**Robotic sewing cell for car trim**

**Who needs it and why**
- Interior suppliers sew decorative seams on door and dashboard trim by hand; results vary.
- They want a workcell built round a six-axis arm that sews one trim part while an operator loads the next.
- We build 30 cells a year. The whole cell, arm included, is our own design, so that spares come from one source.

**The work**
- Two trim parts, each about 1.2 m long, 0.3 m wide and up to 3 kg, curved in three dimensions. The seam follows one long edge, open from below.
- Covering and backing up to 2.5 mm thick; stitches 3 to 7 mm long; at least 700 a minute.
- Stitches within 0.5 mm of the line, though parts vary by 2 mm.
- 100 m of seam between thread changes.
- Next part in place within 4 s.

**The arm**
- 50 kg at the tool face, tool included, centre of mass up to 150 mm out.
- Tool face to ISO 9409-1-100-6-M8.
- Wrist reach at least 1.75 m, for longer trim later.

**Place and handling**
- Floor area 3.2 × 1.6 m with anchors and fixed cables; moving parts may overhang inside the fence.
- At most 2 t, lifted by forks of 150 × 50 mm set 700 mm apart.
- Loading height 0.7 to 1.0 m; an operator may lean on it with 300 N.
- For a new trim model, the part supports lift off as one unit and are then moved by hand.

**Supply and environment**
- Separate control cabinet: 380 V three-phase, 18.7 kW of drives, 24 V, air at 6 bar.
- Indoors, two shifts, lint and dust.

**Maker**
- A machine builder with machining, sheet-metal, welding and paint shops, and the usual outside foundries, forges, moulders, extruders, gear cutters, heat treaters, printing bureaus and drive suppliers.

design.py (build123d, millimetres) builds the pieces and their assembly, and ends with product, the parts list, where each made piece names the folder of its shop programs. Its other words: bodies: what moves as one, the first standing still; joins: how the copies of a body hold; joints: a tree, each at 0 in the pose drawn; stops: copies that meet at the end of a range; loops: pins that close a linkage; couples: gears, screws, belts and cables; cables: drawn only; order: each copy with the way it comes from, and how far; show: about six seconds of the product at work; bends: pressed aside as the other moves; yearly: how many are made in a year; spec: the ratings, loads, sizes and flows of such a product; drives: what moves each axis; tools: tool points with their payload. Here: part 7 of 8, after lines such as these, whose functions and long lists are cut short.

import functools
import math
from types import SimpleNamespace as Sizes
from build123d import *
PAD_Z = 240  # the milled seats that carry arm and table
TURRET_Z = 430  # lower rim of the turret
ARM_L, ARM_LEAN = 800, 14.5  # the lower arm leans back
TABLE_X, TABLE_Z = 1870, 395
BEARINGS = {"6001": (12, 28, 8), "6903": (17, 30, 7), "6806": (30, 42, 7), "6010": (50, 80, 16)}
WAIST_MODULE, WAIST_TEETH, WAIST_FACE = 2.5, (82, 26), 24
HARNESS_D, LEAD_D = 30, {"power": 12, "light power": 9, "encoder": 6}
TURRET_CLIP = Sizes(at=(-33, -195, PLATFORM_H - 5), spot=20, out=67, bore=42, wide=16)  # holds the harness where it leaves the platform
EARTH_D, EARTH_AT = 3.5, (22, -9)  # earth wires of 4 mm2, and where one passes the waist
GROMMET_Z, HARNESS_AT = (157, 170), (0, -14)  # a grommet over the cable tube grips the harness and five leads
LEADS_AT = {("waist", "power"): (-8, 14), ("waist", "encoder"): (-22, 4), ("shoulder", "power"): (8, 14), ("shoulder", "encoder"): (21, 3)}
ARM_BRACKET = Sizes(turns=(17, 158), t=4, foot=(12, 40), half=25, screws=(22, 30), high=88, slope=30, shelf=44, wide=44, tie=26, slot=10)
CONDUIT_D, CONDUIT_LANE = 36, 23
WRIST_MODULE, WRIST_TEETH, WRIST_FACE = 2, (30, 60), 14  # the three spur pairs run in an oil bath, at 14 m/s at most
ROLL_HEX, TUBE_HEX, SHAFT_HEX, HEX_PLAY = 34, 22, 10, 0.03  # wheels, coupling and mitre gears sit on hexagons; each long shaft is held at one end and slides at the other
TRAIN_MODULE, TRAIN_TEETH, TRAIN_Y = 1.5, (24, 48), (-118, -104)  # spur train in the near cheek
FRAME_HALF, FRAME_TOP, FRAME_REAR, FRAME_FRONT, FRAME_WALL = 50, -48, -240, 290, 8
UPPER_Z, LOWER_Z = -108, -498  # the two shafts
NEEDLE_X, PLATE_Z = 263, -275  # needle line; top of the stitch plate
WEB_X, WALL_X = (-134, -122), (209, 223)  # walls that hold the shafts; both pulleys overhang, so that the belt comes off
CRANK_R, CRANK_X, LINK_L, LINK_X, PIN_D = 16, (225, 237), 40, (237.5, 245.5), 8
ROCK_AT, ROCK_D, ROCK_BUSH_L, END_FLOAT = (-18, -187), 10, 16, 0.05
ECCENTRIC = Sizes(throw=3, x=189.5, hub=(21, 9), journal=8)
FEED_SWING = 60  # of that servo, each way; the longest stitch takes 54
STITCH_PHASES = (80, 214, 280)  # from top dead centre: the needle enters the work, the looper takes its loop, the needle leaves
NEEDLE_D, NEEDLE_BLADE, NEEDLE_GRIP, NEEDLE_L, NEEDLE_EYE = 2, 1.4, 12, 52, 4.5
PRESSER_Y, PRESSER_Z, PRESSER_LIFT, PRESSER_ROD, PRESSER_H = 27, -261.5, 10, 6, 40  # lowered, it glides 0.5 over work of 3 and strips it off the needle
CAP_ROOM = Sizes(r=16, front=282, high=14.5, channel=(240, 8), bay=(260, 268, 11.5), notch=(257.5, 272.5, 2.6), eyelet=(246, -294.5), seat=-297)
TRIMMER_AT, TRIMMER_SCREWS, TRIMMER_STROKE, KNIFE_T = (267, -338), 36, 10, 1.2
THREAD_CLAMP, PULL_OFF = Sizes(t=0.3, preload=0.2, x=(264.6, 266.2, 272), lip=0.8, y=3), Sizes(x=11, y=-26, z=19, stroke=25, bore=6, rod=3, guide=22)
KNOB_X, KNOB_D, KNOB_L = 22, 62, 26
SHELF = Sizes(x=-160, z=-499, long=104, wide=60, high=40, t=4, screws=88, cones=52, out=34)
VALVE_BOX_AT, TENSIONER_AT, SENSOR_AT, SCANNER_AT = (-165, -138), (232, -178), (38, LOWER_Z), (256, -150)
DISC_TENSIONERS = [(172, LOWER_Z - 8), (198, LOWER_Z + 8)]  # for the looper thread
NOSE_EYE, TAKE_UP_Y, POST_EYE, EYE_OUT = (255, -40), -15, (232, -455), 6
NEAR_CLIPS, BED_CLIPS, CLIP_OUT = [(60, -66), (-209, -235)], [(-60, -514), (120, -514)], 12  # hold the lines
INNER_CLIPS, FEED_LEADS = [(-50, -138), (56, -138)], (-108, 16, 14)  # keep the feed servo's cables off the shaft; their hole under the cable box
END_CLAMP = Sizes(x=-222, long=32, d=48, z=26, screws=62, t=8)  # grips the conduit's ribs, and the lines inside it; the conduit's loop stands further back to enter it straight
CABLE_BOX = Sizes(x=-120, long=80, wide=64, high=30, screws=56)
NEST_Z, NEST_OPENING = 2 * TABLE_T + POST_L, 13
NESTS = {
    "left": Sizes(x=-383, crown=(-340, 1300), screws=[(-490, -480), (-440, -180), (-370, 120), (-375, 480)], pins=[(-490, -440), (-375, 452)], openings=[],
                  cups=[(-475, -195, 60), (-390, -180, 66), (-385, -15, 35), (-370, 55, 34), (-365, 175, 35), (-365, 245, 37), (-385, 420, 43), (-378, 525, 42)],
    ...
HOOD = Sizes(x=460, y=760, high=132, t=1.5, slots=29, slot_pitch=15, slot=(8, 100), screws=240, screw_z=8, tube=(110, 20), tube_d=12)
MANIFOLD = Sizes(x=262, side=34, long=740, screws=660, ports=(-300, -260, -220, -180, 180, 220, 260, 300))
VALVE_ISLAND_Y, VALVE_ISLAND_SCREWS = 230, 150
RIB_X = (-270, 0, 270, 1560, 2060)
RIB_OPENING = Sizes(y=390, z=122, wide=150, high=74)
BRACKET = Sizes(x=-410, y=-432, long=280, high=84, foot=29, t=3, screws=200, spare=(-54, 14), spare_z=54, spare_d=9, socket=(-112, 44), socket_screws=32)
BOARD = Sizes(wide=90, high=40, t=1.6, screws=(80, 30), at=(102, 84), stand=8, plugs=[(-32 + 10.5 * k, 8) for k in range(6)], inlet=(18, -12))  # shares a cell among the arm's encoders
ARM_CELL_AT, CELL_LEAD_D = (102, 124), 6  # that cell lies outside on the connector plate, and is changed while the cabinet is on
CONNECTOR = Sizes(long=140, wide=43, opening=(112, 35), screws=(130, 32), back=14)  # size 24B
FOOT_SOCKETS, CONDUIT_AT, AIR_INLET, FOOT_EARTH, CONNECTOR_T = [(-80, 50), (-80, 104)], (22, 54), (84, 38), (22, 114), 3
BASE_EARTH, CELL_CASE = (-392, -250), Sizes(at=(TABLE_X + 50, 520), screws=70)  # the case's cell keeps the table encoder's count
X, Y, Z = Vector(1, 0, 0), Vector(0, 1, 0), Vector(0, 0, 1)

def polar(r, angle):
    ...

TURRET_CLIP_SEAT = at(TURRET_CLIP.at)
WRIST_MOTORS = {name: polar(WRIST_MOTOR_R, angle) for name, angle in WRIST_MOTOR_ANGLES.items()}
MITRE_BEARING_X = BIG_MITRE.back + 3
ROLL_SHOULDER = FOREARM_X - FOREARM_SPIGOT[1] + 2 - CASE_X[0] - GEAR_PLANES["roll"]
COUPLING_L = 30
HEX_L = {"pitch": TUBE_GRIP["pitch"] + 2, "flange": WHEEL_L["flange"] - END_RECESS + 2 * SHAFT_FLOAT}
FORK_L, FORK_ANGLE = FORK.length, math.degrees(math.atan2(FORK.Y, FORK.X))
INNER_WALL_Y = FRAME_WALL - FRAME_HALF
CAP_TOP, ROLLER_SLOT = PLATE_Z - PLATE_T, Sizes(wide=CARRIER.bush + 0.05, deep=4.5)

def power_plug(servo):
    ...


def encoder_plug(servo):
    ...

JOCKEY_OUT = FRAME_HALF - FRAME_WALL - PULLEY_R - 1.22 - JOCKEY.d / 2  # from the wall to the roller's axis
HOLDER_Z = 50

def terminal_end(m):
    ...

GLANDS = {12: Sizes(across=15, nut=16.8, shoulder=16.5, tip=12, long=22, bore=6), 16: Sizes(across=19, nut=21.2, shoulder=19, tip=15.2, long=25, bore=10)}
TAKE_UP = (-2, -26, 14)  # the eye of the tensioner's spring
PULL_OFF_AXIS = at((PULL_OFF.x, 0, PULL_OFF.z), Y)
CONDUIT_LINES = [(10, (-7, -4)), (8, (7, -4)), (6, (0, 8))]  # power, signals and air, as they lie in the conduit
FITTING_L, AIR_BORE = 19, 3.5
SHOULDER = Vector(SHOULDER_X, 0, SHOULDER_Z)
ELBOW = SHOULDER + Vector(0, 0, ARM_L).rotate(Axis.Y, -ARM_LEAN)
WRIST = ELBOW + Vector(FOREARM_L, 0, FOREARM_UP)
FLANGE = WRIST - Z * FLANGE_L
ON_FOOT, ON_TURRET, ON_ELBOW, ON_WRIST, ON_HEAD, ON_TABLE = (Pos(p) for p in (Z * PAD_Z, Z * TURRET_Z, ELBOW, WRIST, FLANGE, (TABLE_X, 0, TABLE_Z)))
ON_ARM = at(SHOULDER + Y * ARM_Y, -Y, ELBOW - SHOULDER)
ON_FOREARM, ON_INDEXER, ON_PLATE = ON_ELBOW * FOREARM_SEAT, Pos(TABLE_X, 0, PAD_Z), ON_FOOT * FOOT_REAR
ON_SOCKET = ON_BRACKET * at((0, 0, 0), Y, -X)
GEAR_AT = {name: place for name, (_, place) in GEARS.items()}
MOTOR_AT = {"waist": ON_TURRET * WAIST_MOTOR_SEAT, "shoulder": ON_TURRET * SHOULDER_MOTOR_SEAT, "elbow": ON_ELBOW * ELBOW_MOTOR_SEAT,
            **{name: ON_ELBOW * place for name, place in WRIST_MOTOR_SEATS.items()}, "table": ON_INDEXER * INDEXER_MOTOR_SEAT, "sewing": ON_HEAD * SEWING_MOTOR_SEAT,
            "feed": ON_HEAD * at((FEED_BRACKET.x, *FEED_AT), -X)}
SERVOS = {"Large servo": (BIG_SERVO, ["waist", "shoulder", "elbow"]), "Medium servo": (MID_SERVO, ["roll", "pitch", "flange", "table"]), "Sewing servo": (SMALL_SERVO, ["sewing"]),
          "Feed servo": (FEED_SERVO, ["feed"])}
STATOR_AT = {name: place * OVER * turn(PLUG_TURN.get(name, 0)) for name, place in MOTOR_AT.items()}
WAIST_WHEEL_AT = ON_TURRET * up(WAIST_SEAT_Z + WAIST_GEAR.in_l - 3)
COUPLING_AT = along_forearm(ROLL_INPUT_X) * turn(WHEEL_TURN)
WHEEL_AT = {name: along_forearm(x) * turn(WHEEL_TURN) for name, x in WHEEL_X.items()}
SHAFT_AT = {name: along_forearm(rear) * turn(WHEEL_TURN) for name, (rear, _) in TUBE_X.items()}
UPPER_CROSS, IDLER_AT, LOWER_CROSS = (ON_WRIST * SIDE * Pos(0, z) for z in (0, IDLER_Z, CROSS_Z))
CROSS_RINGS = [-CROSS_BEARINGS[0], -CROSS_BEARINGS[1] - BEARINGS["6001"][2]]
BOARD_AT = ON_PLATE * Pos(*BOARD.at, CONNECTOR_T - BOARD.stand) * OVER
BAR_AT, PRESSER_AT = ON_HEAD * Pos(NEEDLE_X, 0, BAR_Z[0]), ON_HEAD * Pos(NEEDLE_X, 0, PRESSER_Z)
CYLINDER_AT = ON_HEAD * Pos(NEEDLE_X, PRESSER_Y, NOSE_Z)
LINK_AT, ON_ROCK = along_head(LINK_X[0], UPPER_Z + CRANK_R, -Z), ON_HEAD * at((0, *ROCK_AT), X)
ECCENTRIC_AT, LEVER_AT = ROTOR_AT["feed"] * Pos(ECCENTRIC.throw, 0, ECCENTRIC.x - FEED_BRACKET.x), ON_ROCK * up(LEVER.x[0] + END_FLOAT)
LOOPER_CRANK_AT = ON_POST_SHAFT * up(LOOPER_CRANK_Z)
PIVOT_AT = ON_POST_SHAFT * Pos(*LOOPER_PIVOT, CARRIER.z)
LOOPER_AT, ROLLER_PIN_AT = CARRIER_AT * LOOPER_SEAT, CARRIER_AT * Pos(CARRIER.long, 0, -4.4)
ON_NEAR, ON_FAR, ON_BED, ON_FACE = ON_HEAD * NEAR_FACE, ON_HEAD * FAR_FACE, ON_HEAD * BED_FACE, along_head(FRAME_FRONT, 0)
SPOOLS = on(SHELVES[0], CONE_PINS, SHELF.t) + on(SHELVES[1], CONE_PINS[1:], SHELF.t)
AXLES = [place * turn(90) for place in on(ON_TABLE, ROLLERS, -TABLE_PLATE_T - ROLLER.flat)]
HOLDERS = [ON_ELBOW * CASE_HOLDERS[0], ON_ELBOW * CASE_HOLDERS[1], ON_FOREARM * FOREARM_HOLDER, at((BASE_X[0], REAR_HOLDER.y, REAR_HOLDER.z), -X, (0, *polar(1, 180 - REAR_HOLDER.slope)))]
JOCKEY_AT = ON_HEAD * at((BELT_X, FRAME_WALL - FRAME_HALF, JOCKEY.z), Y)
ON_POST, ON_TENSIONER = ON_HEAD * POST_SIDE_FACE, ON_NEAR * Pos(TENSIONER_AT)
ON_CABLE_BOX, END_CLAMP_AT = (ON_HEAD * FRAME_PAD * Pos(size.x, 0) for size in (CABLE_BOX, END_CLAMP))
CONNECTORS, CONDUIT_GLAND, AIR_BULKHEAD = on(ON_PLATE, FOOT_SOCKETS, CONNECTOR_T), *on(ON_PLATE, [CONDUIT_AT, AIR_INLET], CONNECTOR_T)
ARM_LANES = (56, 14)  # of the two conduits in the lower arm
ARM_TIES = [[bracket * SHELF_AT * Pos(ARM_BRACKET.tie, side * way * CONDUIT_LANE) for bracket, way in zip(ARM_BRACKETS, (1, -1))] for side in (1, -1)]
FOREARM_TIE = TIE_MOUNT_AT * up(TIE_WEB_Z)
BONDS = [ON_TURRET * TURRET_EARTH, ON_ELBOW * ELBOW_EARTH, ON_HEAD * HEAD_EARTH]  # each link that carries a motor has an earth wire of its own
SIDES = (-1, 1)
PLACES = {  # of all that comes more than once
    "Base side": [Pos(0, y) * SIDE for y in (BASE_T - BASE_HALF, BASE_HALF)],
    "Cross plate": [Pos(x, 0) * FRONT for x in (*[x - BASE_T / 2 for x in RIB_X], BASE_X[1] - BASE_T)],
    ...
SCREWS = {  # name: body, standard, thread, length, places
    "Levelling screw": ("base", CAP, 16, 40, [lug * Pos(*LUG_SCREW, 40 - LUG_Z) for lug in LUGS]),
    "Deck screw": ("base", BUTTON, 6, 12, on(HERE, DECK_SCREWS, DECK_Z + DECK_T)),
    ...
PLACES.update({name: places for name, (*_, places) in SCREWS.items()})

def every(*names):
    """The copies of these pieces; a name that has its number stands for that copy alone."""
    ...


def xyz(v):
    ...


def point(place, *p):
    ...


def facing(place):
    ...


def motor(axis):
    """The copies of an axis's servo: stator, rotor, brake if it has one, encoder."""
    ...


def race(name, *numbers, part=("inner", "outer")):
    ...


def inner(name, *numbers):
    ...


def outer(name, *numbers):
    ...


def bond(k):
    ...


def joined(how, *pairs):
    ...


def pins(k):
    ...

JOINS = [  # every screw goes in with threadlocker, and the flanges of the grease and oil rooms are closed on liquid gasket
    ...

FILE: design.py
    *joined("press", (["Foot dowel", "Foot diamond pin"], "Arm pad"), ("Standoff", "Connector plate"), (["Waist seal", "Harness grommet"], "Turret"), ("Roll shaft", "Roll wheel"),
            ("Flange shaft", inner("Pilot bearing")), ("Forearm", ["Roll wheel seal", *outer("Roll shaft bearing")]), ("Roll wheel", ["Pitch wheel seal", *inner("Roll shaft bearing")]),
            ("Pitch wheel", ["Flange wheel seal", *inner("Pitch shaft bearing")]), ("Flange wheel", ["Flange wheel cap", *inner("Flange shaft bearing")]),
            ("Driving pitch mitre", inner("Mitre bearing") + outer("Pilot bearing")),
            ("Wrist body", outer("Mitre bearing") + inner("Trunnion bearing") + outer("Cross shaft bearing", 1, 2)),
            ("Swing housing", ["Idler pin", "Cheek dowel", *outer("Trunnion bearing"), *outer("Cross shaft bearing", 3, 4)]),
            ("Cross shaft-1", inner("Cross shaft bearing", 1, 2)), ("Cross shaft-2", inner("Cross shaft bearing", 3, 4)),
            ("Idler gear", outer("Idler bearing")), ("Tool dowel", "Tool flange"),
            ("Head frame", ["Knob bush", "Rock shaft bush", "Head dowel", "Post dowel", "Cap plug-2", *outer("Head bearing", 1, 2, 3, 4)]), ("Post", ["Cap plug-1", *outer("Head bearing", 5, 6)]),
            ("Needle frame", ["Needle bush", "Rock shaft"]), ("Feed eccentric", inner("Feed bearing")), ("Needle link", "Link bush"), ("Looper carrier", ["Carrier bush", "Carrier pin"]),
            ("Crank pin", "Needle crank"), ("Presser pin", "Presser foot"), *[(pins(k + 1), piece) for k, piece in enumerate(("Table pad", "Table plate", "Left carrier", "Right carrier"))]),
    *joined("press", ("Spool pin-1", "Looper thread cone"), ("Spool pin-2", "Needle thread cone"), ("Spool pin-3", "Spare thread cone")),  # the holders' springs grip the cones
]


def hinge(name, on, at, axis, span=None, moves=None, kind="hinge"):
    return {"name": name, "type": kind, "on": on, "moves": moves or name, "at": xyz(at), "axis": xyz(axis), **({"range": span} if span else {})}


AXES = ("waist", "shoulder", "elbow", "roll", "pitch", "flange")


def alone(joint, **held):
    """A wrist axis runs through its range while the controller holds the other five."""
    return {**joint, "after": {axis: held.get(axis, 0) for axis in AXES if axis != joint["name"]}}


def in_head(x, z, y=0):
    return FLANGE + Vector(x, y, z)


FEED_ROLLER, ROCK_ANGLE = point(ECCENTRIC_AT, 0, 0, ECCENTRIC.hub[1] + BEARINGS["6903"][2] / 2), round(math.degrees(math.asin(ECCENTRIC.throw / FORK_L)), 2)
ROCK_LIFT = round(-ROCK_AT[0] * ECCENTRIC.throw / FORK_L + 0.05, 1)  # the bar's bushes rise and fall so far as their frame rocks
JOINTS = [
    hinge("waist", "base", Z * TURRET_Z, Z, [-170, 170], "turret"),
    hinge("shoulder", "turret", SHOULDER, Y, [ARM_LEAN - 100, ARM_LEAN + 130], "lower arm"),  # from 100 behind the upright to 130 before it, where the arm nears the turret
    hinge("elbow", "lower arm", ELBOW, Y, [-95 - ARM_LEAN, 85 - ARM_LEAN], "forearm"),
    alone(hinge("roll", "forearm", WRIST, X, [-360, 360], "wrist")),  # with the head's conduit on, the controller keeps roll and flange within 180
    alone(hinge("pitch", "wrist", WRIST, Y, [-215, 35], "swing"), flange=90),  # 125 each way from straight; past 100 upward the head must lie crosswise
    alone(hinge("flange", "swing", FLANGE, Z, [-360, 360], "head")),
    hinge("table", "base", ON_TABLE.position, Z, [-180, 180]),
    hinge("sewing", "head", in_head(0, UPPER_Z), -X, moves="upper shaft"),
    hinge("feed", "head", MOTOR_AT["feed"].position, X, [-FEED_SWING, FEED_SWING]),
    hinge("presser", "head", CYLINDER_AT.position, Z, [-PRESSER_LIFT, 0], kind="slide"),
    hinge("trimmer", "head", in_head(NEEDLE_X, CAP_TOP), X, [-TRIMMER_STROKE, 0], kind="slide"),
    hinge("pull-off", "head", (ON_TENSIONER * PULL_OFF_AXIS).position, Z, [-PULL_OFF.stroke, 0], kind="slide"),
    hinge("waist wheel", "turret", WAIST_WHEEL_AT.position, Z),
    *[hinge(f"{axis} rotor", body, MOTOR_AT[axis].position, way) for axis, body, way in (("waist", "turret", Z), ("shoulder", "turret", Y), ("elbow", "forearm", Y), ("roll", "forearm", X), ("pitch", "forearm", X), ("flange", "forearm", X), ("table", "base", Y))],
    hinge("roll input", "forearm", COUPLING_AT.position, X),
    hinge("roll shaft", "forearm", point(WHEEL_AT["roll"], 0, 0, ROLL_SHOULDER), X),
    hinge("pitch shaft", "wrist", WRIST - X * MITRE_BEARING_X, X),
    hinge("flange shaft", "wrist", WRIST - X * 30, X),
    *[hinge(f"{axis} wheel", "forearm", WHEEL_AT[axis].position, X) for axis in HEX_L],
    hinge("upper cross shaft", "wrist", point(UPPER_CROSS, 0, 0, CROSS_RINGS[1]), Y),
    hinge("pitch input", "wrist", GEAR_AT["pitch"].position, Y),
    *[hinge(name, "swing", point(place, 0, 0, -TRAIN_Y[1]), Y) for name, place in (("upper cross gear", UPPER_CROSS), ("idler", IDLER_AT), ("lower cross shaft", LOWER_CROSS))],
    hinge("flange input", "swing", GEAR_AT["flange"].position, Z),
    hinge("lower shaft", "head", in_head(0, LOWER_Z), -X),
    hinge("looper shaft", "head", LOOPER_CRANK_AT.position, -Z),
    hinge("looper", "looper shaft", PIVOT_AT.position, Z),
    hinge("looper roller", "looper", ROLLER_PIN_AT.position, Z),
    hinge("knob", "head", in_head(KNOB_X, UPPER_Z, -FRAME_HALF), -Y),
    hinge("jockey", "head", point(JOCKEY_AT, 0, 0, JOCKEY_OUT), X),
    hinge("link", "upper shaft", in_head(LINK_X[0], UPPER_Z + CRANK_R), X),
    hinge("feed roller", "feed", FEED_ROLLER, X),
    hinge("needle frame", "head", point(ON_ROCK, 0, 0, WALL_X[1]), X, [-ROCK_ANGLE, ROCK_ANGLE]),
    hinge("needle bar", "needle frame", BAR_AT.position, Z, [-2 * CRANK_R - ROCK_LIFT, ROCK_LIFT], kind="slide"),
    *[hinge(f"roller {k + 1}", "table", place.position, Y) for k, place in enumerate(AXLES)],
]


def geared(follows, drive, ratio, follower, driver, **more):
    return {"follows": follows, "drive": drive, "ratio": ratio, "between": every(follower, driver), **more}


COUPLES = [
    geared("waist wheel", "waist", 54, "Waist reducer input", "Waist reducer case", unit=True),
    geared("waist rotor", "waist wheel", -WAIST_TEETH[0] / WAIST_TEETH[1], "Waist pinion", "Waist wheel"),
    geared("shoulder rotor", "shoulder", 171, "Shoulder reducer input", "Shoulder reducer output", unit=True),
    geared("elbow rotor", "elbow", 125, "Elbow reducer input", "Elbow reducer case", unit=True),
    geared("roll input", "roll", 41, "Roll reducer input", "Roll reducer output", unit=True),
    geared("roll rotor", "roll shaft", -WRIST_TEETH[1] / WRIST_TEETH[0], "Wrist pinion-1", "Roll wheel"),
    geared("pitch input", "pitch", 41, "Wrist reducer input-1", "Wrist reducer output-1", unit=True),
    geared("pitch shaft", "pitch input", 1, "Driving pitch mitre", "Driven pitch mitre"),
    geared("pitch rotor", "pitch wheel", -WRIST_TEETH[1] / WRIST_TEETH[0], "Wrist pinion-2", "Pitch wheel"),
    geared("flange input", "flange", 41, "Wrist reducer input-2", "Wrist reducer output-2", unit=True),
    geared("lower cross shaft", "flange input", -1, "Mitre gear-3", "Mitre gear-4"),
    geared("idler", "lower cross shaft", -TRAIN_TEETH[0] / TRAIN_TEETH[1], "Idler gear", "Cross gear-2"),
    geared("upper cross gear", "idler", -TRAIN_TEETH[1] / TRAIN_TEETH[0], "Cross gear-1", "Idler gear"),
    geared("flange shaft", "upper cross shaft", -1, "Mitre gear-1", "Mitre gear-2"),
    geared("flange rotor", "flange wheel", -WRIST_TEETH[1] / WRIST_TEETH[0], "Wrist pinion-3", "Flange wheel"),
    geared("table rotor", "table", 240, "Indexer input", "Indexer output", unit=True),
    {"follows": "lower shaft", "drive": "sewing", "between": ["Clamp pulley-1", "Pulley-1"], "belt": "Belt-1"},
    geared("looper shaft", "lower shaft", 1, "Set mitre gear-2", "Set mitre gear-1"),
    geared("knob", "sewing", 1, "Set mitre gear-3", "Set mitre gear-4"),
]
LOOPS = [
    {"between": ["needle frame", "feed roller"], "type": "slot", "at": xyz(FEED_ROLLER), "axis": xyz(X), "along": xyz((0, *polar(1, FORK_ANGLE)))},
    {"between": ["head", "looper roller"], "type": "slot", "at": xyz(point(ROLLER_PIN_AT, 0, 0, 2)), "axis": xyz(Z), "along": xyz(X)},
    {"between": ["link", "needle bar"], "at": xyz(in_head(LINK_X[0], UPPER_Z + CRANK_R - LINK_L)), "axis": xyz(X)},
    *[{"between": [f"{axis} wheel", f"{axis} shaft"], "at": xyz(point(SHAFT_AT[axis], across / 2, 0, 12)), "axis": xyz(X)} for axis, across in (("pitch", TUBE_HEX), ("flange", SHAFT_HEX))],
    {"between": ["roll shaft", "roll input"], "at": xyz(point(COUPLING_AT, ROLL_HEX / 2, 0, -COUPLING_L / 2)), "axis": xyz(X)},
    {"between": ["upper cross shaft", "upper cross gear"], "at": xyz(point(UPPER_CROSS, SHAFT_HEX / 2, 0, 7 - TRAIN_Y[1])), "axis": xyz(Y)},
]


def driven(axis, rated, peak, speed, **more):
    return {"joint": axis, "by": motor(axis)[:2], "rated": rated, "peak": peak, "speed": speed, "brake": len(motor(axis)) == 4, **more}


DRIVES = [  # each is rated at the less of its reducer, and of its motor times ratio and efficiency
    driven("waist", 1960, 4900, 104), driven("shoulder", 3700, 9300, 104), driven("elbow", 1600, 4000, 138), driven("roll", 206, 519, 300), driven("pitch", 245, 612, 223, **{"with": "roll"}),
    driven("flange", 220, 550, 333, **{"with": "pitch"}),  # its motor turns with the roll too
    driven("table", 700, 2100, 60), driven("sewing", 1.9, 5.7, 4800), driven("feed", 0.32, 0.95, 18000),
    {"joint": "presser", "by": ["Presser cylinder-1", "Presser rod-1"], "rated": 40, "peak": 40, "speed": 200},
    {"joint": "trimmer", "by": ["Thread cutter-1", "Thread cutter knife-1"], "rated": 20, "peak": 40, "speed": 200},
    {"joint": "pull-off", "by": ["Needle tensioner-1", "Thread pull-off-1"], "rated": 12, "peak": 12, "speed": 200}]


def put(way, travel, *names, **more):
    return {"put": every(*names), "from": xyz(way), "travel": travel, **more}


def first(*names):
    return {"put": every(*names)}


def fasten(*names, travel=None):
    """Screws and studs go in along their own axes, side by side."""
    ways = {}
    for copy in every(*names):
        name, number = copy.rsplit("-", 1)
        ways.setdefault((name, *xyz(facing(PLACES[name][int(number) - 1]))), []).append(copy)
    return [put(way, travel or SCREWS[name][3] + 20, *group) for (name, *way), group in ways.items()]


def fasten_round(name, numbers=slice(None)):
    """A ring of screws in a waist of the arm: each comes from the side, then along its axis."""
    places = PLACES[name][numbers]
    centre = sum((place.position for place in places), Vector()) / len(places)
    return [{"put": [copy], "path": [xyz(facing(place) * (SCREWS[name][3] + 2)), xyz((place.position - centre).normalized() * 300)]} for copy, place in zip(every(name)[numbers], places)]


def built(name, way, travel, *steps, then=None):
    """A group that is built aside, then put in."""
    return [{"group": name, "steps": list(steps)}, {"put": [f"@{name}"], **({"path": [xyz(way * travel), xyz(then)]} if then else {"from": xyz(way), "travel": travel})}]


def unit(name, number=1):
    return [f"{name} {part}-{number}" for part in ("case", "output", "input")]


def cross_bearings(k):
    return [put(-Y, 130, *race("Cross shaft bearing", 2 * k - 1)), put(-Y, 120, f"Bearing spacer-{k}"), put(-Y, 70, *race("Cross shaft bearing", 2 * k)), put(-Y, 70, f"Cross shaft circlip-{k}")]


def earthed(k):
    lug = [f"Serrated washer-{k}", f"Earth terminal-{k}"]
    return fasten(*([f"Earth screw-{k}", *lug, f"Earth nut-{k}"] if k < 3 else [*lug, f"Frame earth screw-{k - 2}"]), travel=30 if k != 3 else 170)


BASE_STEPS = [
    first("Base side-1"), put(Y, 50, "Rear plate", "Cross plate", "Deck bearer"), put(Y, 50, "Base side-2"), put(-Y, 1300, "Fork tube"), put(Z, 30, "Base top"), put(Z, 40, "Arm pad", "Table pad"),
    put(-Y, 120, *every("Sole")[:4]), put(Y, 120, *every("Sole")[4:]), put(-Y, 30, *every("Base lug")[:2]), put(Y, 30, *every("Base lug")[2:]), put(Z, 230, "Gusset"), *fasten("Levelling screw"),
    put(Z, 30, "Deck cover"), *fasten("Deck screw", "Edge screw"), put(Z, 30, "Plug bracket"), *fasten("Bracket screw"), put(-X, 30, "Table socket"), *fasten("Socket screw", travel=70),
    *fasten("Socket nut", travel=20), *earthed(2), *earthed(4), *fasten("Conduit holder-4", *every("Holder screw")[6:], travel=60), put(Z, 40, "Foot dowel", "Foot diamond pin", *pins(1)),
]
WAIST_STEPS = [
    *built("waist", Z, 80, first("Turret"), put(-Z, 170, "Waist seal"), *built("waist reducer", -Z, 140, first(*unit("Waist reducer")), put(Z, 30, "Waist wheel"), *fasten("Waist wheel screw")), *fasten("Waist case screw"),
           *built("foot", -Z, 200, first("Foot"), put(Z, 50, "Guide tube"), put(Z, 80, "Waist stop"), *fasten("Stop screw"), *fasten("Stop buffer", travel=20), *earthed(3),
                  *built("connector plate", -X, 40, first("Connector plate"), put(-X, 20, "Standoff"), put(X, 20, "Backup board"), *fasten("Board screw"), put(-X, 30, "Harness plug", "Conduit gland", "Air bulkhead", "Cell case-2"),
                         *fasten("Connector screw", *every("Cell case screw")[2:], travel=100), put(X, 30, "Conduit gland nut", "Air bulkhead nut"), *earthed(1)),
                  *fasten("Connector plate screw")), *fasten("Waist output screw", travel=200)),
    *fasten("Foot bolt"), *fasten("Grease nipple-1", "Grease plug-1", travel=30), put(Z, 40, "Harness grommet", "Conduit clip"),
    *built("waist motor", Z, 95, first(*motor("waist")), put(-Z, 60, "Waist pinion"), *fasten("Waist pinion screw"), then=(-120, 330, 0)), *fasten("Waist motor screw"),
]
SHOULDER_STEPS = [
    put(-Y, 400, *unit("Shoulder reducer")), *fasten("Shoulder case screw"), put(Y, 300, *motor("shoulder")), *fasten("Shoulder motor screw"), *fasten("Grease plug-2", *bond(1), travel=30),
    put(-Y, 300, "Lower arm"), *fasten("Shoulder output screw", travel=180), *fasten("Grease nipple-2", "Grease nipple-3", travel=130),
]

WRIST_STEPS = [
    first("Wrist body"), *cross_bearings(1), put(-Y, 40, *race("Trunnion bearing")), *built("swing housing", -Y, 200, first("Swing housing"), put(-Y, 60, "Idler pin")),
    put(-Y, 130, "Cross shaft-1"), put(Y, 130, "Mitre gear-2"), *fasten("Mitre screw-2", travel=200),
    *cross_bearings(2), put(-Y, 130, "Cross shaft-2"), {"put": ["Mitre gear-3"], "path": [[0, 14, 0], [0, 0, -100]]}, *fasten("Mitre screw-3", travel=80),
    *built("idler", -Y, 40, first("Idler gear"), put(Y, 20, *race("Idler bearing"))), put(-Y, 40, "Cross gear"), put(-Y, 30, *every("End washer")[1:]),
    *fasten("Upper cross shaft screw", "Lower cross shaft screw", "Idler screw"),
    *built("wrist shafts", -X, 200, first("Driving pitch mitre"), put(X, 30, *race("Pilot bearing")), put(-X, 40, "Pitch shaft"), *fasten("Pitch shaft screw"), put(-X, 720, *race("Mitre bearing")),
           put(-X, 760, "Flange shaft"), put(X, 30, "Mitre gear-1"), *fasten("Mitre screw-1")), put(-X, 760, "Mitre circlip"),
    *built("pitch reducer", Y, 80, first(*unit("Wrist reducer")), put(-Y, 30, "Driven pitch mitre")), *fasten("Pitch case screw"), put(Y, 30, "Cheek dowel"), put(Y, 30, "Far cheek"), *fasten("Pitch output screw", "Cheek screw"),
    *built("flange reducer", -Z, 80, first(*unit("Wrist reducer", 2)), put(Z, 30, "Mitre gear-4"), *fasten("Mitre screw-4")), *fasten("Flange case screw"), put(-Z, 30, "Tool flange"), *fasten("Flange output screw"), put(-Z, 30, "Tool dowel"),
    put(-Y, 20, "Wrist cover-1"), put(Y, 20, "Wrist cover-2"), *fasten("Wrist cover screw"), *fasten("Wrist grease plug", travel=30),
]
FOREARM_STEPS = [
    first("Forearm"), *built("roll reducer", X, 120, first(*unit("Roll reducer")), put(-X, 20, "Roll coupling"), *fasten("Roll coupling screw")), *fasten("Roll case screw"), put(-X, 40, "Roll wheel seal"),
    *built("roll wheel", -X, 460, first("Roll wheel"), put(X, 40, *race("Roll shaft bearing")), put(X, 60, "Roll shaft"), *fasten("Roll wheel screw"), put(-X, 30, "Pitch wheel seal")),
    *built("wrist", X, 620, *WRIST_STEPS), *fasten_round("Roll output screw"),
    *built("pitch wheel", -X, 80, first("Pitch wheel"), put(X, 40, *race("Pitch shaft bearing")), put(-X, 30, "Flange wheel seal")),
    *built("flange wheel", -X, 50, first("Flange wheel"), put(X, 30, *race("Flange shaft bearing"))), put(-X, 30, "End washer-1"), *fasten("Flange shaft screw"), put(-X, 20, "Flange wheel cap"),
]
ELBOW_STEPS = [
    first("Elbow housing"), put(-Y, 250, *unit("Elbow reducer")), *fasten("Elbow case screw"), put(Y, 160, *motor("elbow")), *fasten("Elbow motor screw"),
    *built("forearm", X, 130, *FOREARM_STEPS), *fasten_round("Forearm screw"),
    *[step for k, axis in enumerate(WRIST_MOTORS) for step in [*built(f"{axis} motor", -X, 340, first(*motor(axis)), put(X, 60, f"Wrist pinion-{k + 1}"), *fasten(f"{axis.title()} pinion screw")),
                                                              *fasten(*every("Wrist motor screw")[4 * k:4 * k + 4])]],
    *fasten("Grease plug-3", "Oil plug", *bond(2), "Conduit holder-1", "Conduit holder-3", travel=30), put(Z, 30, "Tie mount"), *fasten(*every("Holder screw")[:2], *every("Holder screw")[4:6]),
    *[{"put": [copy], "path": [xyz(X * out), xyz(Y * 300)]} for copy, out in (("Conduit holder-2", 60), ("Holder screw-3", 90), ("Holder screw-4", 90))],
]
HEAD_STEPS = [
    first("Head frame"), put(-X, 140, *race("Head bearing", 1, 3)), put(X, 100, *race("Head bearing", 2, 4)), put(-X, 20, "Cap plug-2"), put(-Y, 30, "Knob bush"), put(X, 100, "Rock shaft bush-1"),
    put(X, 100, "Rock shaft bush-2", "Post dowel"), put(Z, 30, "Head dowel"), put(-Y, 60, "Hand knob"), put(Y, 90, "Set mitre gear-3"), *fasten("Mitre screw-7", travel=70),
    put(Y, 110, "Jockey fork", "Jockey roller"), *fasten("Jockey screw", travel=110),
    *built("belt", Y, 90, first("Pulley", "Clamp pulley"), {"put": ["Belt-1"], "in_place": "wound"}),  # the endless belt is laid over both pulleys
    put(Y, 90, "Upper spacer", "Lower spacer", "Feed lever"), {"put": ["Set mitre gear-4"], "path": [[10, 0, 0], [0, 90, 0]]},
    *built("feed motor", -X, 12, first("Feed bracket"), put(-X, 40, *motor("feed")), *fasten("Feed motor screw", travel=110),
           *built("eccentric", X, 30, first("Feed eccentric"), put(X, 20, *race("Feed bearing"))), *fasten("Eccentric screw"), then=(0, 120, 0)),
    *fasten("Feed bracket screw"), *fasten(*every("Line clip")[4:], travel=110), put(X, 90, "Thin spacer-1"),
    *built("crank", X, 90, first("Needle crank"), put(X, 30, "Crank pin"), *fasten("Crank screw"), *built("link", X, 20, first("Needle link"), put(X, 20, "Link bush")), put(X, 20, "Bar stud")),
    put(-X, 520, "Upper shaft"), *fasten("Mitre screw-8", "Upper pulley screw", travel=60),
    *built("lower shaft", X, 520, first("Lower shaft"), put(X, 30, "Set mitre gear-1"), *fasten("Mitre screw-5")), *fasten("Lower pulley screw", travel=60),
    *built("sewing motor", -X, 80, first(*motor("sewing")), put(X, 30, "Sewing coupling")), *fasten("Sewing motor screw"), *fasten("Coupling screw", travel=60),
    *built("needle frame", X, 110, first("Needle frame"), put(-Z, 40, "Needle bush-1"), put(Z, 40, "Needle bush-2"), put(-X, 40, "Rock shaft")), *fasten("Lever screw", travel=80),
    put(-Z, 170, "Needle bar"), put(-Z, 30, "Needle"), *fasten("Stud screw", "Needle screw", travel=40), *fasten("Thread eye-1", "Thread eye-2", travel=20),
    put(-Z, 70, "Presser cylinder", "Presser rod"), *built("presser foot", -Z, 50, first("Presser foot"), put(Z, 20, "Presser pin")), *fasten("Presser screw", travel=40), put(X, 30, "Post shim"),
    *built("post", X, 90, first("Post"), put(-Z, 80, *race("Head bearing", 5)), put(Z, 40, *race("Head bearing", 6)), put(Z, 30, "Thin spacer-2"),
           *built("looper shaft", Z, 220, first("Post shaft"), put(Z, 20, "Looper crank"), *fasten("Looper crank screw")), put(-Z, 70, "Set mitre gear-2"), *fasten("Mitre screw-6", travel=40), put(-Z, 20, "Cap plug-1"),
           *built("looper", Z, 30, first("Looper carrier"), put(-Z, 20, "Carrier bush"), put(-Z, 20, "Carrier pin"), put(-Z, 20, "Looper roller"), put(-Y, 10, "Looper"), *fasten("Looper screw"),
                  put(Y, 10, "Needle guard"), *fasten("Guard screw")),
           put(Z, 40, "Looper pivot"), put(Z, 50, "Post cap"), *fasten("Post cap screw", travel=50), put(-Y, 20, "Thread eyelet"), put(Z, 20, "Stitch plate"), *fasten("Stitch plate screw"),
           put(-Y, 40, "Thread cutter", "Thread cutter knife", "Thread clamp"), *fasten("Trimmer screw"), *fasten("Thread eye-3", travel=20)), *fasten("Post screw"),
    put(X, 20, "Face cover"), *fasten("Face cover screw", travel=50), put(Y, 20, "Side cover", "Seam scanner"), *fasten("Side cover screw"), put(-Y, 20, "Cone shelf-1"), put(Y, 20, "Cone shelf-2"), *fasten("Shelf screw"),
    put(Z, 20, "Spool pin"), *fasten("Spool nut", travel=20), put(Z, 140, "Needle thread cone", "Looper thread cone", "Spare thread cone"), *fasten("Thread guide", *every("Line clip")[:4], travel=20),
    put(-Y, 60, "Valve box", "Needle tensioner", "Thread pull-off", "Thread sensor", "Disc tensioner"), put(Z, 20, "Cable box"), *fasten("Cable gland", "Inlet gland", travel=12), put(Z, 20, "Conduit end clamp"),
    *fasten("Unit screw", "End clamp screw", *bond(3), travel=60),
    put(Z, 20, "Head adapter"), *fasten("Adapter screw", travel=80),
]
TABLE_STEPS = [
    put(Z, 30, *unit("Indexer")), *fasten("Indexer screw"), put(Y, 80, *motor("table")), *fasten("Table motor screw"), put(Z, 30, "Cell case-1"), *fasten(*every("Cell case screw")[:2], travel=50),
    *built("table plate", Z, 80, first("Table plate"), put(-Z, 30, *pins(2)), *[step for k in range(1, 5) for step in built(f"roller {k}", -Z, 70, first(f"Roller axle-{k}"), put(Y, 60, f"Roller-{k}"))], *fasten("Axle screw")),
    *fasten("Table screw"), put(Z, 30, "Hood rail", "Manifold", "Valve island"), *fasten("Rail screw", "Manifold screw", "Island screw"),
    *built("hood", Z, 150, first("Hood"), *fasten("Hood grommet", travel=10)), *fasten("Hood screw"), put(Z, 40, "Eye bolt"),
    *[step for k in range(4) for step in built(f"table post {k + 1}", Z, 30, first(f"Table post-{k + 1}"), put(-Z, 20, f"Post foot-{k + 1}"), *fasten(*every("Lower post screw")[4 * k:4 * k + 4]))],
    put(Z, 20, "Post foot washer"), *fasten("Post foot screw"), put(Z, 20, "Left carrier", "Right carrier"), *fasten("Upper post screw"), put(Z, 30, *pins(3), *pins(4)), put(Z, 20, "Left nest", "Right nest"), *fasten("Nest screw"),
    *fasten("Vacuum fitting", "Suction cup", travel=30), put(Z, 110, "Nest clip", "Low nest clip"), *fasten("Clip screw", "Low clip screw", travel=90),
]
ORDER = [*BASE_STEPS, *WAIST_STEPS, *SHOULDER_STEPS, *built("upper arm", Y, 200, *ELBOW_STEPS), *fasten("Elbow output screw", travel=180), put(-Y, 150, "Conduit bracket"), *fasten("Conduit bracket screw", travel=150),
         *built("head", -Z, 40, *HEAD_STEPS), *fasten_round("Adapter bolt"), *TABLE_STEPS, {"put": every("Conduit tie", "Post tie"), "in_place": "tied"}]


def pose(*angles):
    return dict(zip(AXES, angles))


def feed_angle(length, phase):
    """Where the feed servo stands at a phase of a stitch of this length, while the needle is in the work."""
    behind = length * (phase - STITCH_PHASES[1]) / 360
    return round(math.degrees(math.asin(behind / (ROCK_AT[1] - PLATE_Z) * FORK_L / ECCENTRIC.throw)), 1)


def stitches(seam, lengths, seconds):
    """The robot moves steadily through the seam's poses while the needle and its feed make the stitches."""
    end = 360 * len(lengths)
    marks = [(360 * k + phase, feed_angle(length, phase)) for k, length in enumerate(lengths) for phase in STITCH_PHASES] + [(end, 0)]
    steps = []
    for (before, _), (angle, feed) in zip([(0, 0)] + marks, marks):
        way = angle / end * (len(seam) - 1)
        k = min(int(way), len(seam) - 2)
        arm = {axis: round(seam[k][axis] + (way - k) * (seam[k + 1][axis] - seam[k][axis]), 2) for axis in AXES}
        steps.append({"move": {**arm, "sewing": angle, "feed": feed}, "seconds": round(seconds * (angle - before) / end, 3), "steady": True})
    return steps


# The head slides over the part's edge and sews along it, and locks the seam with two short stitches; it pulls off thread, trims and withdraws, and the table brings the next part.
SEAM = [pose(-26, 8.5, 23, 0, -31.5, 26), pose(-13, 5, 24.5, 13, -26, 5), pose(7, 12, 17.5, 0, -30, -23), pose(24, 19, 11.5, -10, -26, -23)]
SHOW = [
    {"move": pose(-30, -2, 28, 0, -26, 30), "seconds": 1.1},
    {"move": SEAM[0], "seconds": 0.5},
    {"move": {"presser": -PRESSER_LIFT}, "seconds": 0.2},
    *stitches(SEAM, (6, 6, 6, 6, 2, 2), 2.4),
    {"move": {"pull-off": -PULL_OFF.stroke}, "seconds": 0.15},
    {"move": {"pull-off": 0, "trimmer": -TRIMMER_STROKE}, "seconds": 0.15},
    {"move": {"trimmer": 0}, "seconds": 0.15},
    {"move": {**pose(26, 0, 17.5, 0, -17.5, -26), "presser": 0}, "seconds": 0.5},
    {"move": pose(0, 0, 0, 0, 0, 0), "seconds": 0.7},
    {"move": {"table": 180}, "seconds": 1.8},
]


def run(d, finish, *legs):
    """A cable through points; each leg is a body and the points that it carries."""
    stations = [(body, Vector(p)) for body, *points in legs for p in points]
    way = lambda k: sum(((stations[j + 1][1] - stations[j][1]).normalized() for j in (k - 1, k) if 0 <= j < len(stations) - 1), Vector()).normalized()
    return {"d": d, "finish": finish, "through": [[body, xyz(p), xyz(way(k))] for k, (body, p) in enumerate(stations)]}


def among(place, *points):
    return [point(place, *p) for p in points]


def to_plug(axis, kind, straight=25):
    """The last two points of a motor's power or encoder cable."""
    servo = next(servo for servo, axes in SERVOS.values() if axis in axes)
    d, (base, z) = (servo.plug, power_plug(servo)) if kind == "power" else (0.6 * servo.plug, encoder_plug(servo))
    return among(STATOR_AT[axis], *[(0, base + 0.7 * d, z - 1.2 * d - more) for more in (straight, 0)])


def to_lug(k):
    return point(PLACES["Earth terminal"][k], *terminal_end(8))


def to_bond(k):
    end = Vector(terminal_end(6))
    return among(BONDS[k], end + Vector(10, 0, 1), end)


def through_holder(k, way=1):
    return among(HOLDERS[k], (-30 * way, 0, HOLDER_Z), (30 * way, 0, HOLDER_Z))


def through_tie(place, *along):
    return among(place, *[(x, 0, CONDUIT_D / 2) for x in along])


def up_the_arm(k):
    """Over the lower bracket, up inside the casting, and out over the upper one."""
    y, (lower, upper), shelf = ARM_LANES[k], ARM_TIES[k], (-ARM_BRACKET.tie - 8, -6, ARM_BRACKET.shelf - ARM_BRACKET.tie)
    return [point(lower, -85, 0, 22), *through_tie(lower, *shelf), *among(ON_ARM, (160, y, 88), (260, y, 80), (560, y, 80), (645, y, 86)), *through_tie(upper, *shelf[::-1])]


# Supply, all from the cabinet, which holds the main switch, a breaker for each rail and the drives' overload and thermal trips;
# its two-channel stop circuit takes the torque off every drive and lets the brakes close:
#   380 V 3-phase, nine servo channels: waist, shoulder, elbow 16 A (41 peak), 4 x 2.5 mm2; roll, pitch, flange, table 3 A (9 peak), 4 x 1 mm2;
#   sewing 1.7 A (5 peak) and, from one phase, feed 0.9 A (2.8 peak), 4 x 0.5 mm2
#   24 V 10 A: a brake output for each braked servo (0.5 to 1.2 A, a pair in its power cable); valves, sensors, scanner and ejectors (1.5 A)
#   5 V from each channel for its encoder. Its battery input sees a 3.6 V cell and nothing else, and warns when that is low: the arm's cell through the backup board, the table's directly
#   air at 6 bar: from the bulkhead on the connector plate through the outer conduit to the head's three valves (presser, trimmer, tension release with pull-off), and from the socket through the indexer to the table's ejectors
#   earth: a core in each power cable to its motor's frame, and a wire to a screw of its own on connector plate, bracket, foot, base, turret, elbow housing and head
# Harness plug 1 takes the cabinet's power cable and harness plug 2 its signal cable. They feed the arm's six motors through the waist, and the head through the conduit's gland.
# The socket on the bracket takes a third cable from the cabinet, and feeds the table.
RUBBER, TUBE, EARTH = "black rubber", "white plastic", "#7fa81e plastic"
SOCKET_BACK = dict(zip(("power", "encoder"), [point(place, 0, 0, -CONNECTOR.back) for place in CONNECTORS]))
FOOT_WAY = [(-292, 80, 312), (-102, 30, 305), (-12, 6, 335), (0, 0, 420)]  # through the foot and into the guide tube
JUNCTION = Vector(FOOT_WAY[0]) + Vector(HARNESS_AT)  # where power and signal cores enter the harness's sleeve
ARM_FEEDS = {  # the thin cables that run beside the harness as far as the turret: their way from the guide tube to the motor
    ("waist", "power"): [(-12, 20, 680), (-12, 26, 850), (-50, 140, 925), (-84, 232, 860)], ("waist", "encoder"): [(-26, 14, 680), (-26, 22, 860), (-45, 120, 945), (-70, 195, 935)],
    ("shoulder", "power"): [(8, 22, 680), (14, 34, 860), (50, 180, 900), (80, 325, 860)], ("shoulder", "encoder"): [(22, 16, 680), (24, 30, 870), (66, 200, 915), (105, 440, 865)]}
HUB = (312, 70, 1636)  # where the harness ends behind the elbow's holder
WRIST_FEEDS = {
    ("elbow", "power"): [(270, 170, 1665), (235, 255, 1600), (212, 320, 1450), (140, 330, 1362), (62, 310, 1395)], ("elbow", "encoder"): [(285, 170, 1640), (170, 330, 1600), (70, 440, 1540)],
    ("roll", "power"): [(290, 190, 1700), (215, 200, 1880), (140, 90, 2020), (50, -10, 2060), (-14, -50, 2010)], ("roll", "encoder"): [(280, 196, 1700), (195, 204, 1870), (40, 110, 1995), (-80, 0, 1985)],
    ("pitch", "power"): [(270, 186, 1700), (180, 196, 1860), (120, 140, 2010), (40, 80, 2062), (-14, 60, 2010)], ("pitch", "encoder"): [(260, 190, 1690), (150, 200, 1840), (-10, 150, 1925), (-92, 90, 1950)],
    ("flange", "power"): [(250, 190, 1680), (110, 215, 1730), (-10, 195, 1760)], ("flange", "encoder"): [(240, 196, 1670), (80, 225, 1715), (-90, 175, 1755)]}


def lead_d(axis, kind):
    return LEAD_D["light power" if kind == "power" and axis in SERVOS["Medium servo"][1] else kind]


def through_waist(kind, hole, *onward):
    """The legs of a cable that twists in the guide tube, and is gripped by its hole in the grommet."""
    low, high = (TURRET_Z + z for z in GROMMET_Z)
    return ("base", *([SOCKET_BACK[kind]] if kind else []), *[Vector(p) + Vector(hole) for p in FOOT_WAY]), ("turret", *[(*hole, z) for z in (low - 25, low - 5, high + 4, high + 14)], *onward)


def board_lead(k, x, y):
    """A pair of wires from a plug on the backup board to the harness."""
    plug, bow = among(BOARD_AT, *[(x + 1.25, y, BOARD.t + z) for z in (6, 20)]), Vector(-335 + 2.5 * k, 0, 340)
    return run(2.5, RUBBER, ("base", *plug, bow + Y * (plug[0].Y + 25), bow + Y * 50, SOCKET_BACK["encoder"] + Vector(25, -12, 8), SOCKET_BACK["encoder"] + Vector(0, -14, 8)))


def to_gland(d, finish, start, end):
    """A bow behind the connector plate, from a connector or the bulkhead into the conduit."""
    start, end, back = Vector(start), Vector(CONDUIT_AT) + Vector(end), CONNECTOR_T - CONNECTOR.back
    reach = (end - start).length / 2
    return run(d, finish, ("base", *among(ON_PLATE, start + Z * back, start - Z * 30, (start + end) / 2 - Z * (30 + reach), end - Z * 30, end + Z * back, end + Z * 48)))


def from_clamp(k):
    """The first two points of a line that leaves the conduit at the head."""
    y, z = CONDUIT_LINES[k][1]
    return among(END_CLAMP_AT, *[(END_CLAMP.long / 2 + x, y, END_CLAMP.z + z) for x in (-8, 2)])


def from_box(k):
    return among(PLACES["Cable gland"][k + 1], *[(0, 0, GLANDS[12].long + z) for z in (-4, 4)])


def feed_lead(kind, way, *onward):
    """From the cable box down into the frame, and through the two rings on its near wall."""
    x, y, _ = FEED_LEADS
    rings = [(u + end, INNER_WALL_Y + CLIP_OUT + 3 * way, z) for u, z in INNER_CLIPS for end in (-8, 8)]
    return run(5, RUBBER, ("head", *among(ON_HEAD, *[(x + 3 * way, y, z) for z in (FRAME_TOP, -72)], (x + 10, y + 4 + 3 * way, -115), (-80, 4 * way - 10, -142 - 3 * way), *rings, *onward), *to_plug("feed", kind, 6)))


def under_deck(k, *end):
    """From the socket on the bracket through the ribs and under the fork tubes."""
    y, gland = 16 * (k - 1) - RIB_OPENING.y, point(ON_SOCKET, -BRACKET.socket[0] - 16 * (k - 1), BRACKET.socket[1] - 26, 28)
    return ("base", gland, gland + Vector(-4, 20, -50), (-450, y - 40, RIB_OPENING.z + 10), *[(x, y, RIB_OPENING.z - 12) for x in (-380, RIB_X[0], RIB_X[2] - 10)], (420, y, 70), (1300, y, 70), (RIB_X[3], y, RIB_OPENING.z), *end)


def vacuum_tube(nest, k):
    """From the manifold's port k up a post, and under the carrier to its fitting."""
    side, port, (x, y, _) = math.copysign(1, nest.x), MANIFOLD.ports[k], nest.cups[k]
    end, low = math.copysign(1, port), NEST_Z - FITTING_L - 32
    lane = end * (296 + (abs(port) - 180) / 6)
    bend = Vector(side * 330, end * 385 if abs(y) > abs(lane) else lane - end * 30, low)
    near = Vector(x, y, low) + (bend - Vector(x, y, low)).normalized() * 22
    return run(6, TUBE, ("table", *among(ON_TABLE, (side * MANIFOLD.x, port, 56), (side * (MANIFOLD.x + 8), port, 105), (side * 335, lane, 190), (side * 336, lane, 220), (side * 335, lane, low - 35),
                                         *([bend] if (bend - near).length > 25 else []), near, (x, y, low + 22), (x, y, low + 32))))


def taut(*corners):
    """Points that keep a thread straight from corner to corner."""
    legs = [(Vector(a), Vector(b), (Vector(b) - Vector(a)).normalized() * 5) for a, b in zip(corners, corners[1:])]
    return [p for a, b, step in legs for p in ([a, a + step, b - step] if (b - a).length > 15 else [a])] + [Vector(corners[-1])]


GUIDES, EYES = [point(place, 0, 0, SHELF.out) for place in PLACES["Thread guide"]], [point(place, 0, 0, EYE_OUT) for place in PLACES["Thread eye"]]
NEEDLE_WAY = [point(SPOOLS[1], 0, 18.5, 110), *GUIDES[:2], *among(ON_TENSIONER, (-14, 10.6, 14), (-6.5, 7.5, 14), (-3.4, 0, 14), TAKE_UP)]
PULL_OFF_EYES = among(ON_TENSIONER, *[(x, PULL_OFF.y, PULL_OFF.z) for x in (PULL_OFF.x, PULL_OFF.guide)])
LOOPER_WAY = [point(SPOOLS[0], 0, 18.5, 110), GUIDES[2], *among(ON_BED, *[(SENSOR_AT[0] + x, SENSOR_AT[1], 14) for x in (-30, 30)], *[(x, z + way * 9.6, 5) for (x, z), way in zip(DISC_TENSIONERS, (-1, -1))]), EYES[2],
              *among(ON_POST, *[(*CAP_ROOM.eyelet, z) for z in (3, 0, -11)])]
NEEDLE_EYE_Z = NEEDLE_GRIP - NEEDLE_L + NEEDLE_EYE
CABLES = [
    # The outer conduit hangs in a loop behind the base, which the waist draws out as it turns
    run(CONDUIT_D, RUBBER, ("base", point(CONDUIT_GLAND, 0, 0, 48), (-545, 10, 275), (-595, 80, 170), (-545, 100, 55), (-478, 20, 62), *through_holder(3), (-440, -200, 258), (-350, -300, 264),
                            (-145, -380, 262), (40, -375, 270)), ("turret", (215, -405, 335), (285, -372, 460)), ("lower arm", (258, -286, 660), *up_the_arm(0), (20, -205, 1605)),
        ("forearm", (52, -225, 1685), (112, -218, 1770), (160, -195, 1865), (140, -135, 1975), (135, -40, 2035), *through_holder(0), (370, 0, 2022), (490, 0, 1977), *through_tie(FOREARM_TIE, -8, 8), *through_holder(2), (770, -10, 1993), (910, -60, 2010)),
        ("swing", (1030, -150, 1930), (1098, -210, 1780)), ("head", (1085, -210, 1640), (990, -170, 1552), (850, -135, 1533), (728, -108, 1551), (688, -86, 1564), (673, -50, 1580),
                                                           *among(END_CLAMP_AT, (-55, -15, END_CLAMP.z - 4), *[(x, 0, END_CLAMP.z) for x in (-END_CLAMP.long / 2 - 4, END_CLAMP.long / 2 - 8)]))),
    run(HARNESS_D, RUBBER, *through_waist(None, HARNESS_AT, (-12, -20, 640), (-25, -40, 662))),
    *[run(d, RUBBER, ("base", start, start + X * 30, JUNCTION - X * 20, JUNCTION)) for d, start in ((26, SOCKET_BACK["power"]), (14, SOCKET_BACK["encoder"] + Y * 20))],
    run(CONDUIT_D, RUBBER, ("turret", (-25, -40, 662), (-35, -130, 676), point(ON_TURRET * TURRET_CLIP_SEAT, 0, 0, TURRET_CLIP.out), (-30, -262, 630), (25, -322, 545), (160, -330, 512), (278, -290, 560)), ("lower arm", (298, -232, 700), *up_the_arm(1), (80, -205, 1580)),
        ("forearm", (220, -215, 1560), (292, -125, 1592), *through_holder(1), HUB)),
    *[run(LEAD_D[kind], RUBBER, *through_waist(kind, LEADS_AT[axis, kind], *way, *to_plug(axis, kind))) for (axis, kind), way in ARM_FEEDS.items()],
    *[run(lead_d(axis, kind), RUBBER, ("forearm", HUB, *way, *to_plug(axis, kind))) for (axis, kind), way in WRIST_FEEDS.items()],
    *[board_lead(k, *plug) for k, plug in enumerate(BOARD.plugs)],
    run(2.5, RUBBER, ("base", *among(BOARD_AT, *[(BOARD.inlet[0] + 1.25, BOARD.inlet[1], BOARD.t + z) for z in (6, 16)]), *among(ON_PLATE * Pos(ARM_CELL_AT), (8, -10, -27), (0, 0, -10), (0, 0, CONNECTOR_T)))),
    to_gland(10, RUBBER, (-45, FOOT_SOCKETS[0][1]), (-7, -4)), to_gland(8, RUBBER, (-45, FOOT_SOCKETS[1][1]), (0, 8)), to_gland(6, TUBE, AIR_INLET, (8, -4)),
    run(EARTH_D, EARTH, ("base", to_lug(0), *among(ON_PLATE, (-12, 112, -10), (-34, 90, -30), (-60, 62, -30), (-62, 60, -11)))),
    run(EARTH_D, EARTH, ("base", to_lug(1), *among(ON_SOCKET, (57, 21, 7), (70, 18, 16), (84, 26, 20)))),
    run(EARTH_D, EARTH, ("base", to_lug(2), to_lug(2) + Vector(-14, 0, -4), (-260, 90, 355), SOCKET_BACK["power"] + Vector(30, 30, 12), SOCKET_BACK["power"] + Vector(0, 30, 10))),
    run(EARTH_D, EARTH, ("base", to_lug(3), to_lug(3) + Vector(-10, -4, 0), *among(ON_SOCKET, (-130, 4, 16), (40, 6, 22), (70, 12, 28), (84, 24, 30)))),
    run(EARTH_D, EARTH, *through_waist("power", EARTH_AT, (22, 0, 680), (36, 26, 740), (40, 44, 850), (90, 96, 915), *to_bond(0))),
    run(EARTH_D, EARTH, ("forearm", HUB, (298, 66, 1614), *to_bond(1))),
    run(EARTH_D, EARTH, ("head", in_head(CABLE_BOX.x + CABLE_BOX.long / 2, -42), *to_bond(2))),
    *[run(lead_d("table", kind), RUBBER, under_deck(k, (1800, -100, 130), (1985 + 16 * k, 420, 150), (1992 + 16 * k, 480, 215), (1992 + 16 * k, 478, 270), *to_plug("table", kind))) for k, kind in enumerate(SOCKET_BACK)],
    run(2.5, RUBBER, ("base", (CELL_CASE.at[0], CELL_CASE.at[1] - 13, PAD_Z + 16), (CELL_CASE.at[0], CELL_CASE.at[1] - 35, PAD_Z + 28), *to_plug("table", "encoder"))),
    run(14, RUBBER, under_deck(2, (1760, -200, 125), (TABLE_X, -20, 170), (TABLE_X, 0, PAD_Z + 20)), ("table", *among(ON_TABLE, (0, 0, -10), (0, 40, 50), (0, 130, 30), (0, VALVE_ISLAND_Y - 45, 16)))),
    *[run(6, TUBE, ("table", *among(ON_TABLE, (way * 42, VALVE_ISLAND_Y - 40, 50), (way * 80, 140, 50), *[(way * x, *HOOD.tube) for x in (190, 215, MANIFOLD.x - MANIFOLD.side / 2)]))) for way in SIDES],
    *[vacuum_tube(nest, k) for nest in NESTS.values() for k in range(len(nest.cups))],
    # On the head, held at each end by a plug, gland or fitting: power and signals into the box; two cables for each servo; valves, scanner, tensioner and sensor;
    # air to the valves, presser, tension release and trimmer; the two threads
    *[run(CONDUIT_LINES[k][0], RUBBER, ("head", *from_clamp(k), *among(gland, *[(0, 0, GLANDS[16].long + z) for z in (1, -8)]))) for k, gland in enumerate(PLACES["Inlet gland"])],
    run(6, RUBBER, ("head", *from_box(0), *among(ON_HEAD, (-160, 72, -38), (-225, 62, -58), (-260, 46, -95), (-256, 38, -190), (-290, 16, -238), (-355, 2, -215)), *to_plug("sewing", "power", 16))),
    run(6, RUBBER, ("head", *from_box(1), *among(ON_HEAD, (-150, 82, -32), (-280, 58, -54), (-360, 40, -85), (-390, 16, -120)), *to_plug("sewing", "encoder", 14))),
    feed_lead("power", -1, (84, -22, -134)), feed_lead("encoder", 1),
    run(6, RUBBER, ("head", *from_box(2), *among(ON_HEAD, (-152, -70, -38), (-175, -71, -58), (-180, -70, -84), (-180, -70, -116)))),
    run(6, RUBBER, ("head", *from_box(3), *among(ON_HEAD, (-36, 38, -36), (0, 55, -46), (60, 58, -60), (215, 66, -75), (256, 70, -108)))),
    run(6, RUBBER, ("head", *from_box(4), *among(ON_HEAD, (-36, -38, -36), (8, -57, -52), (48, -58.5, -66), (72, -58.5, -66), (140, -58, -98), (225, -60, -128), (246, -66, -162)))),
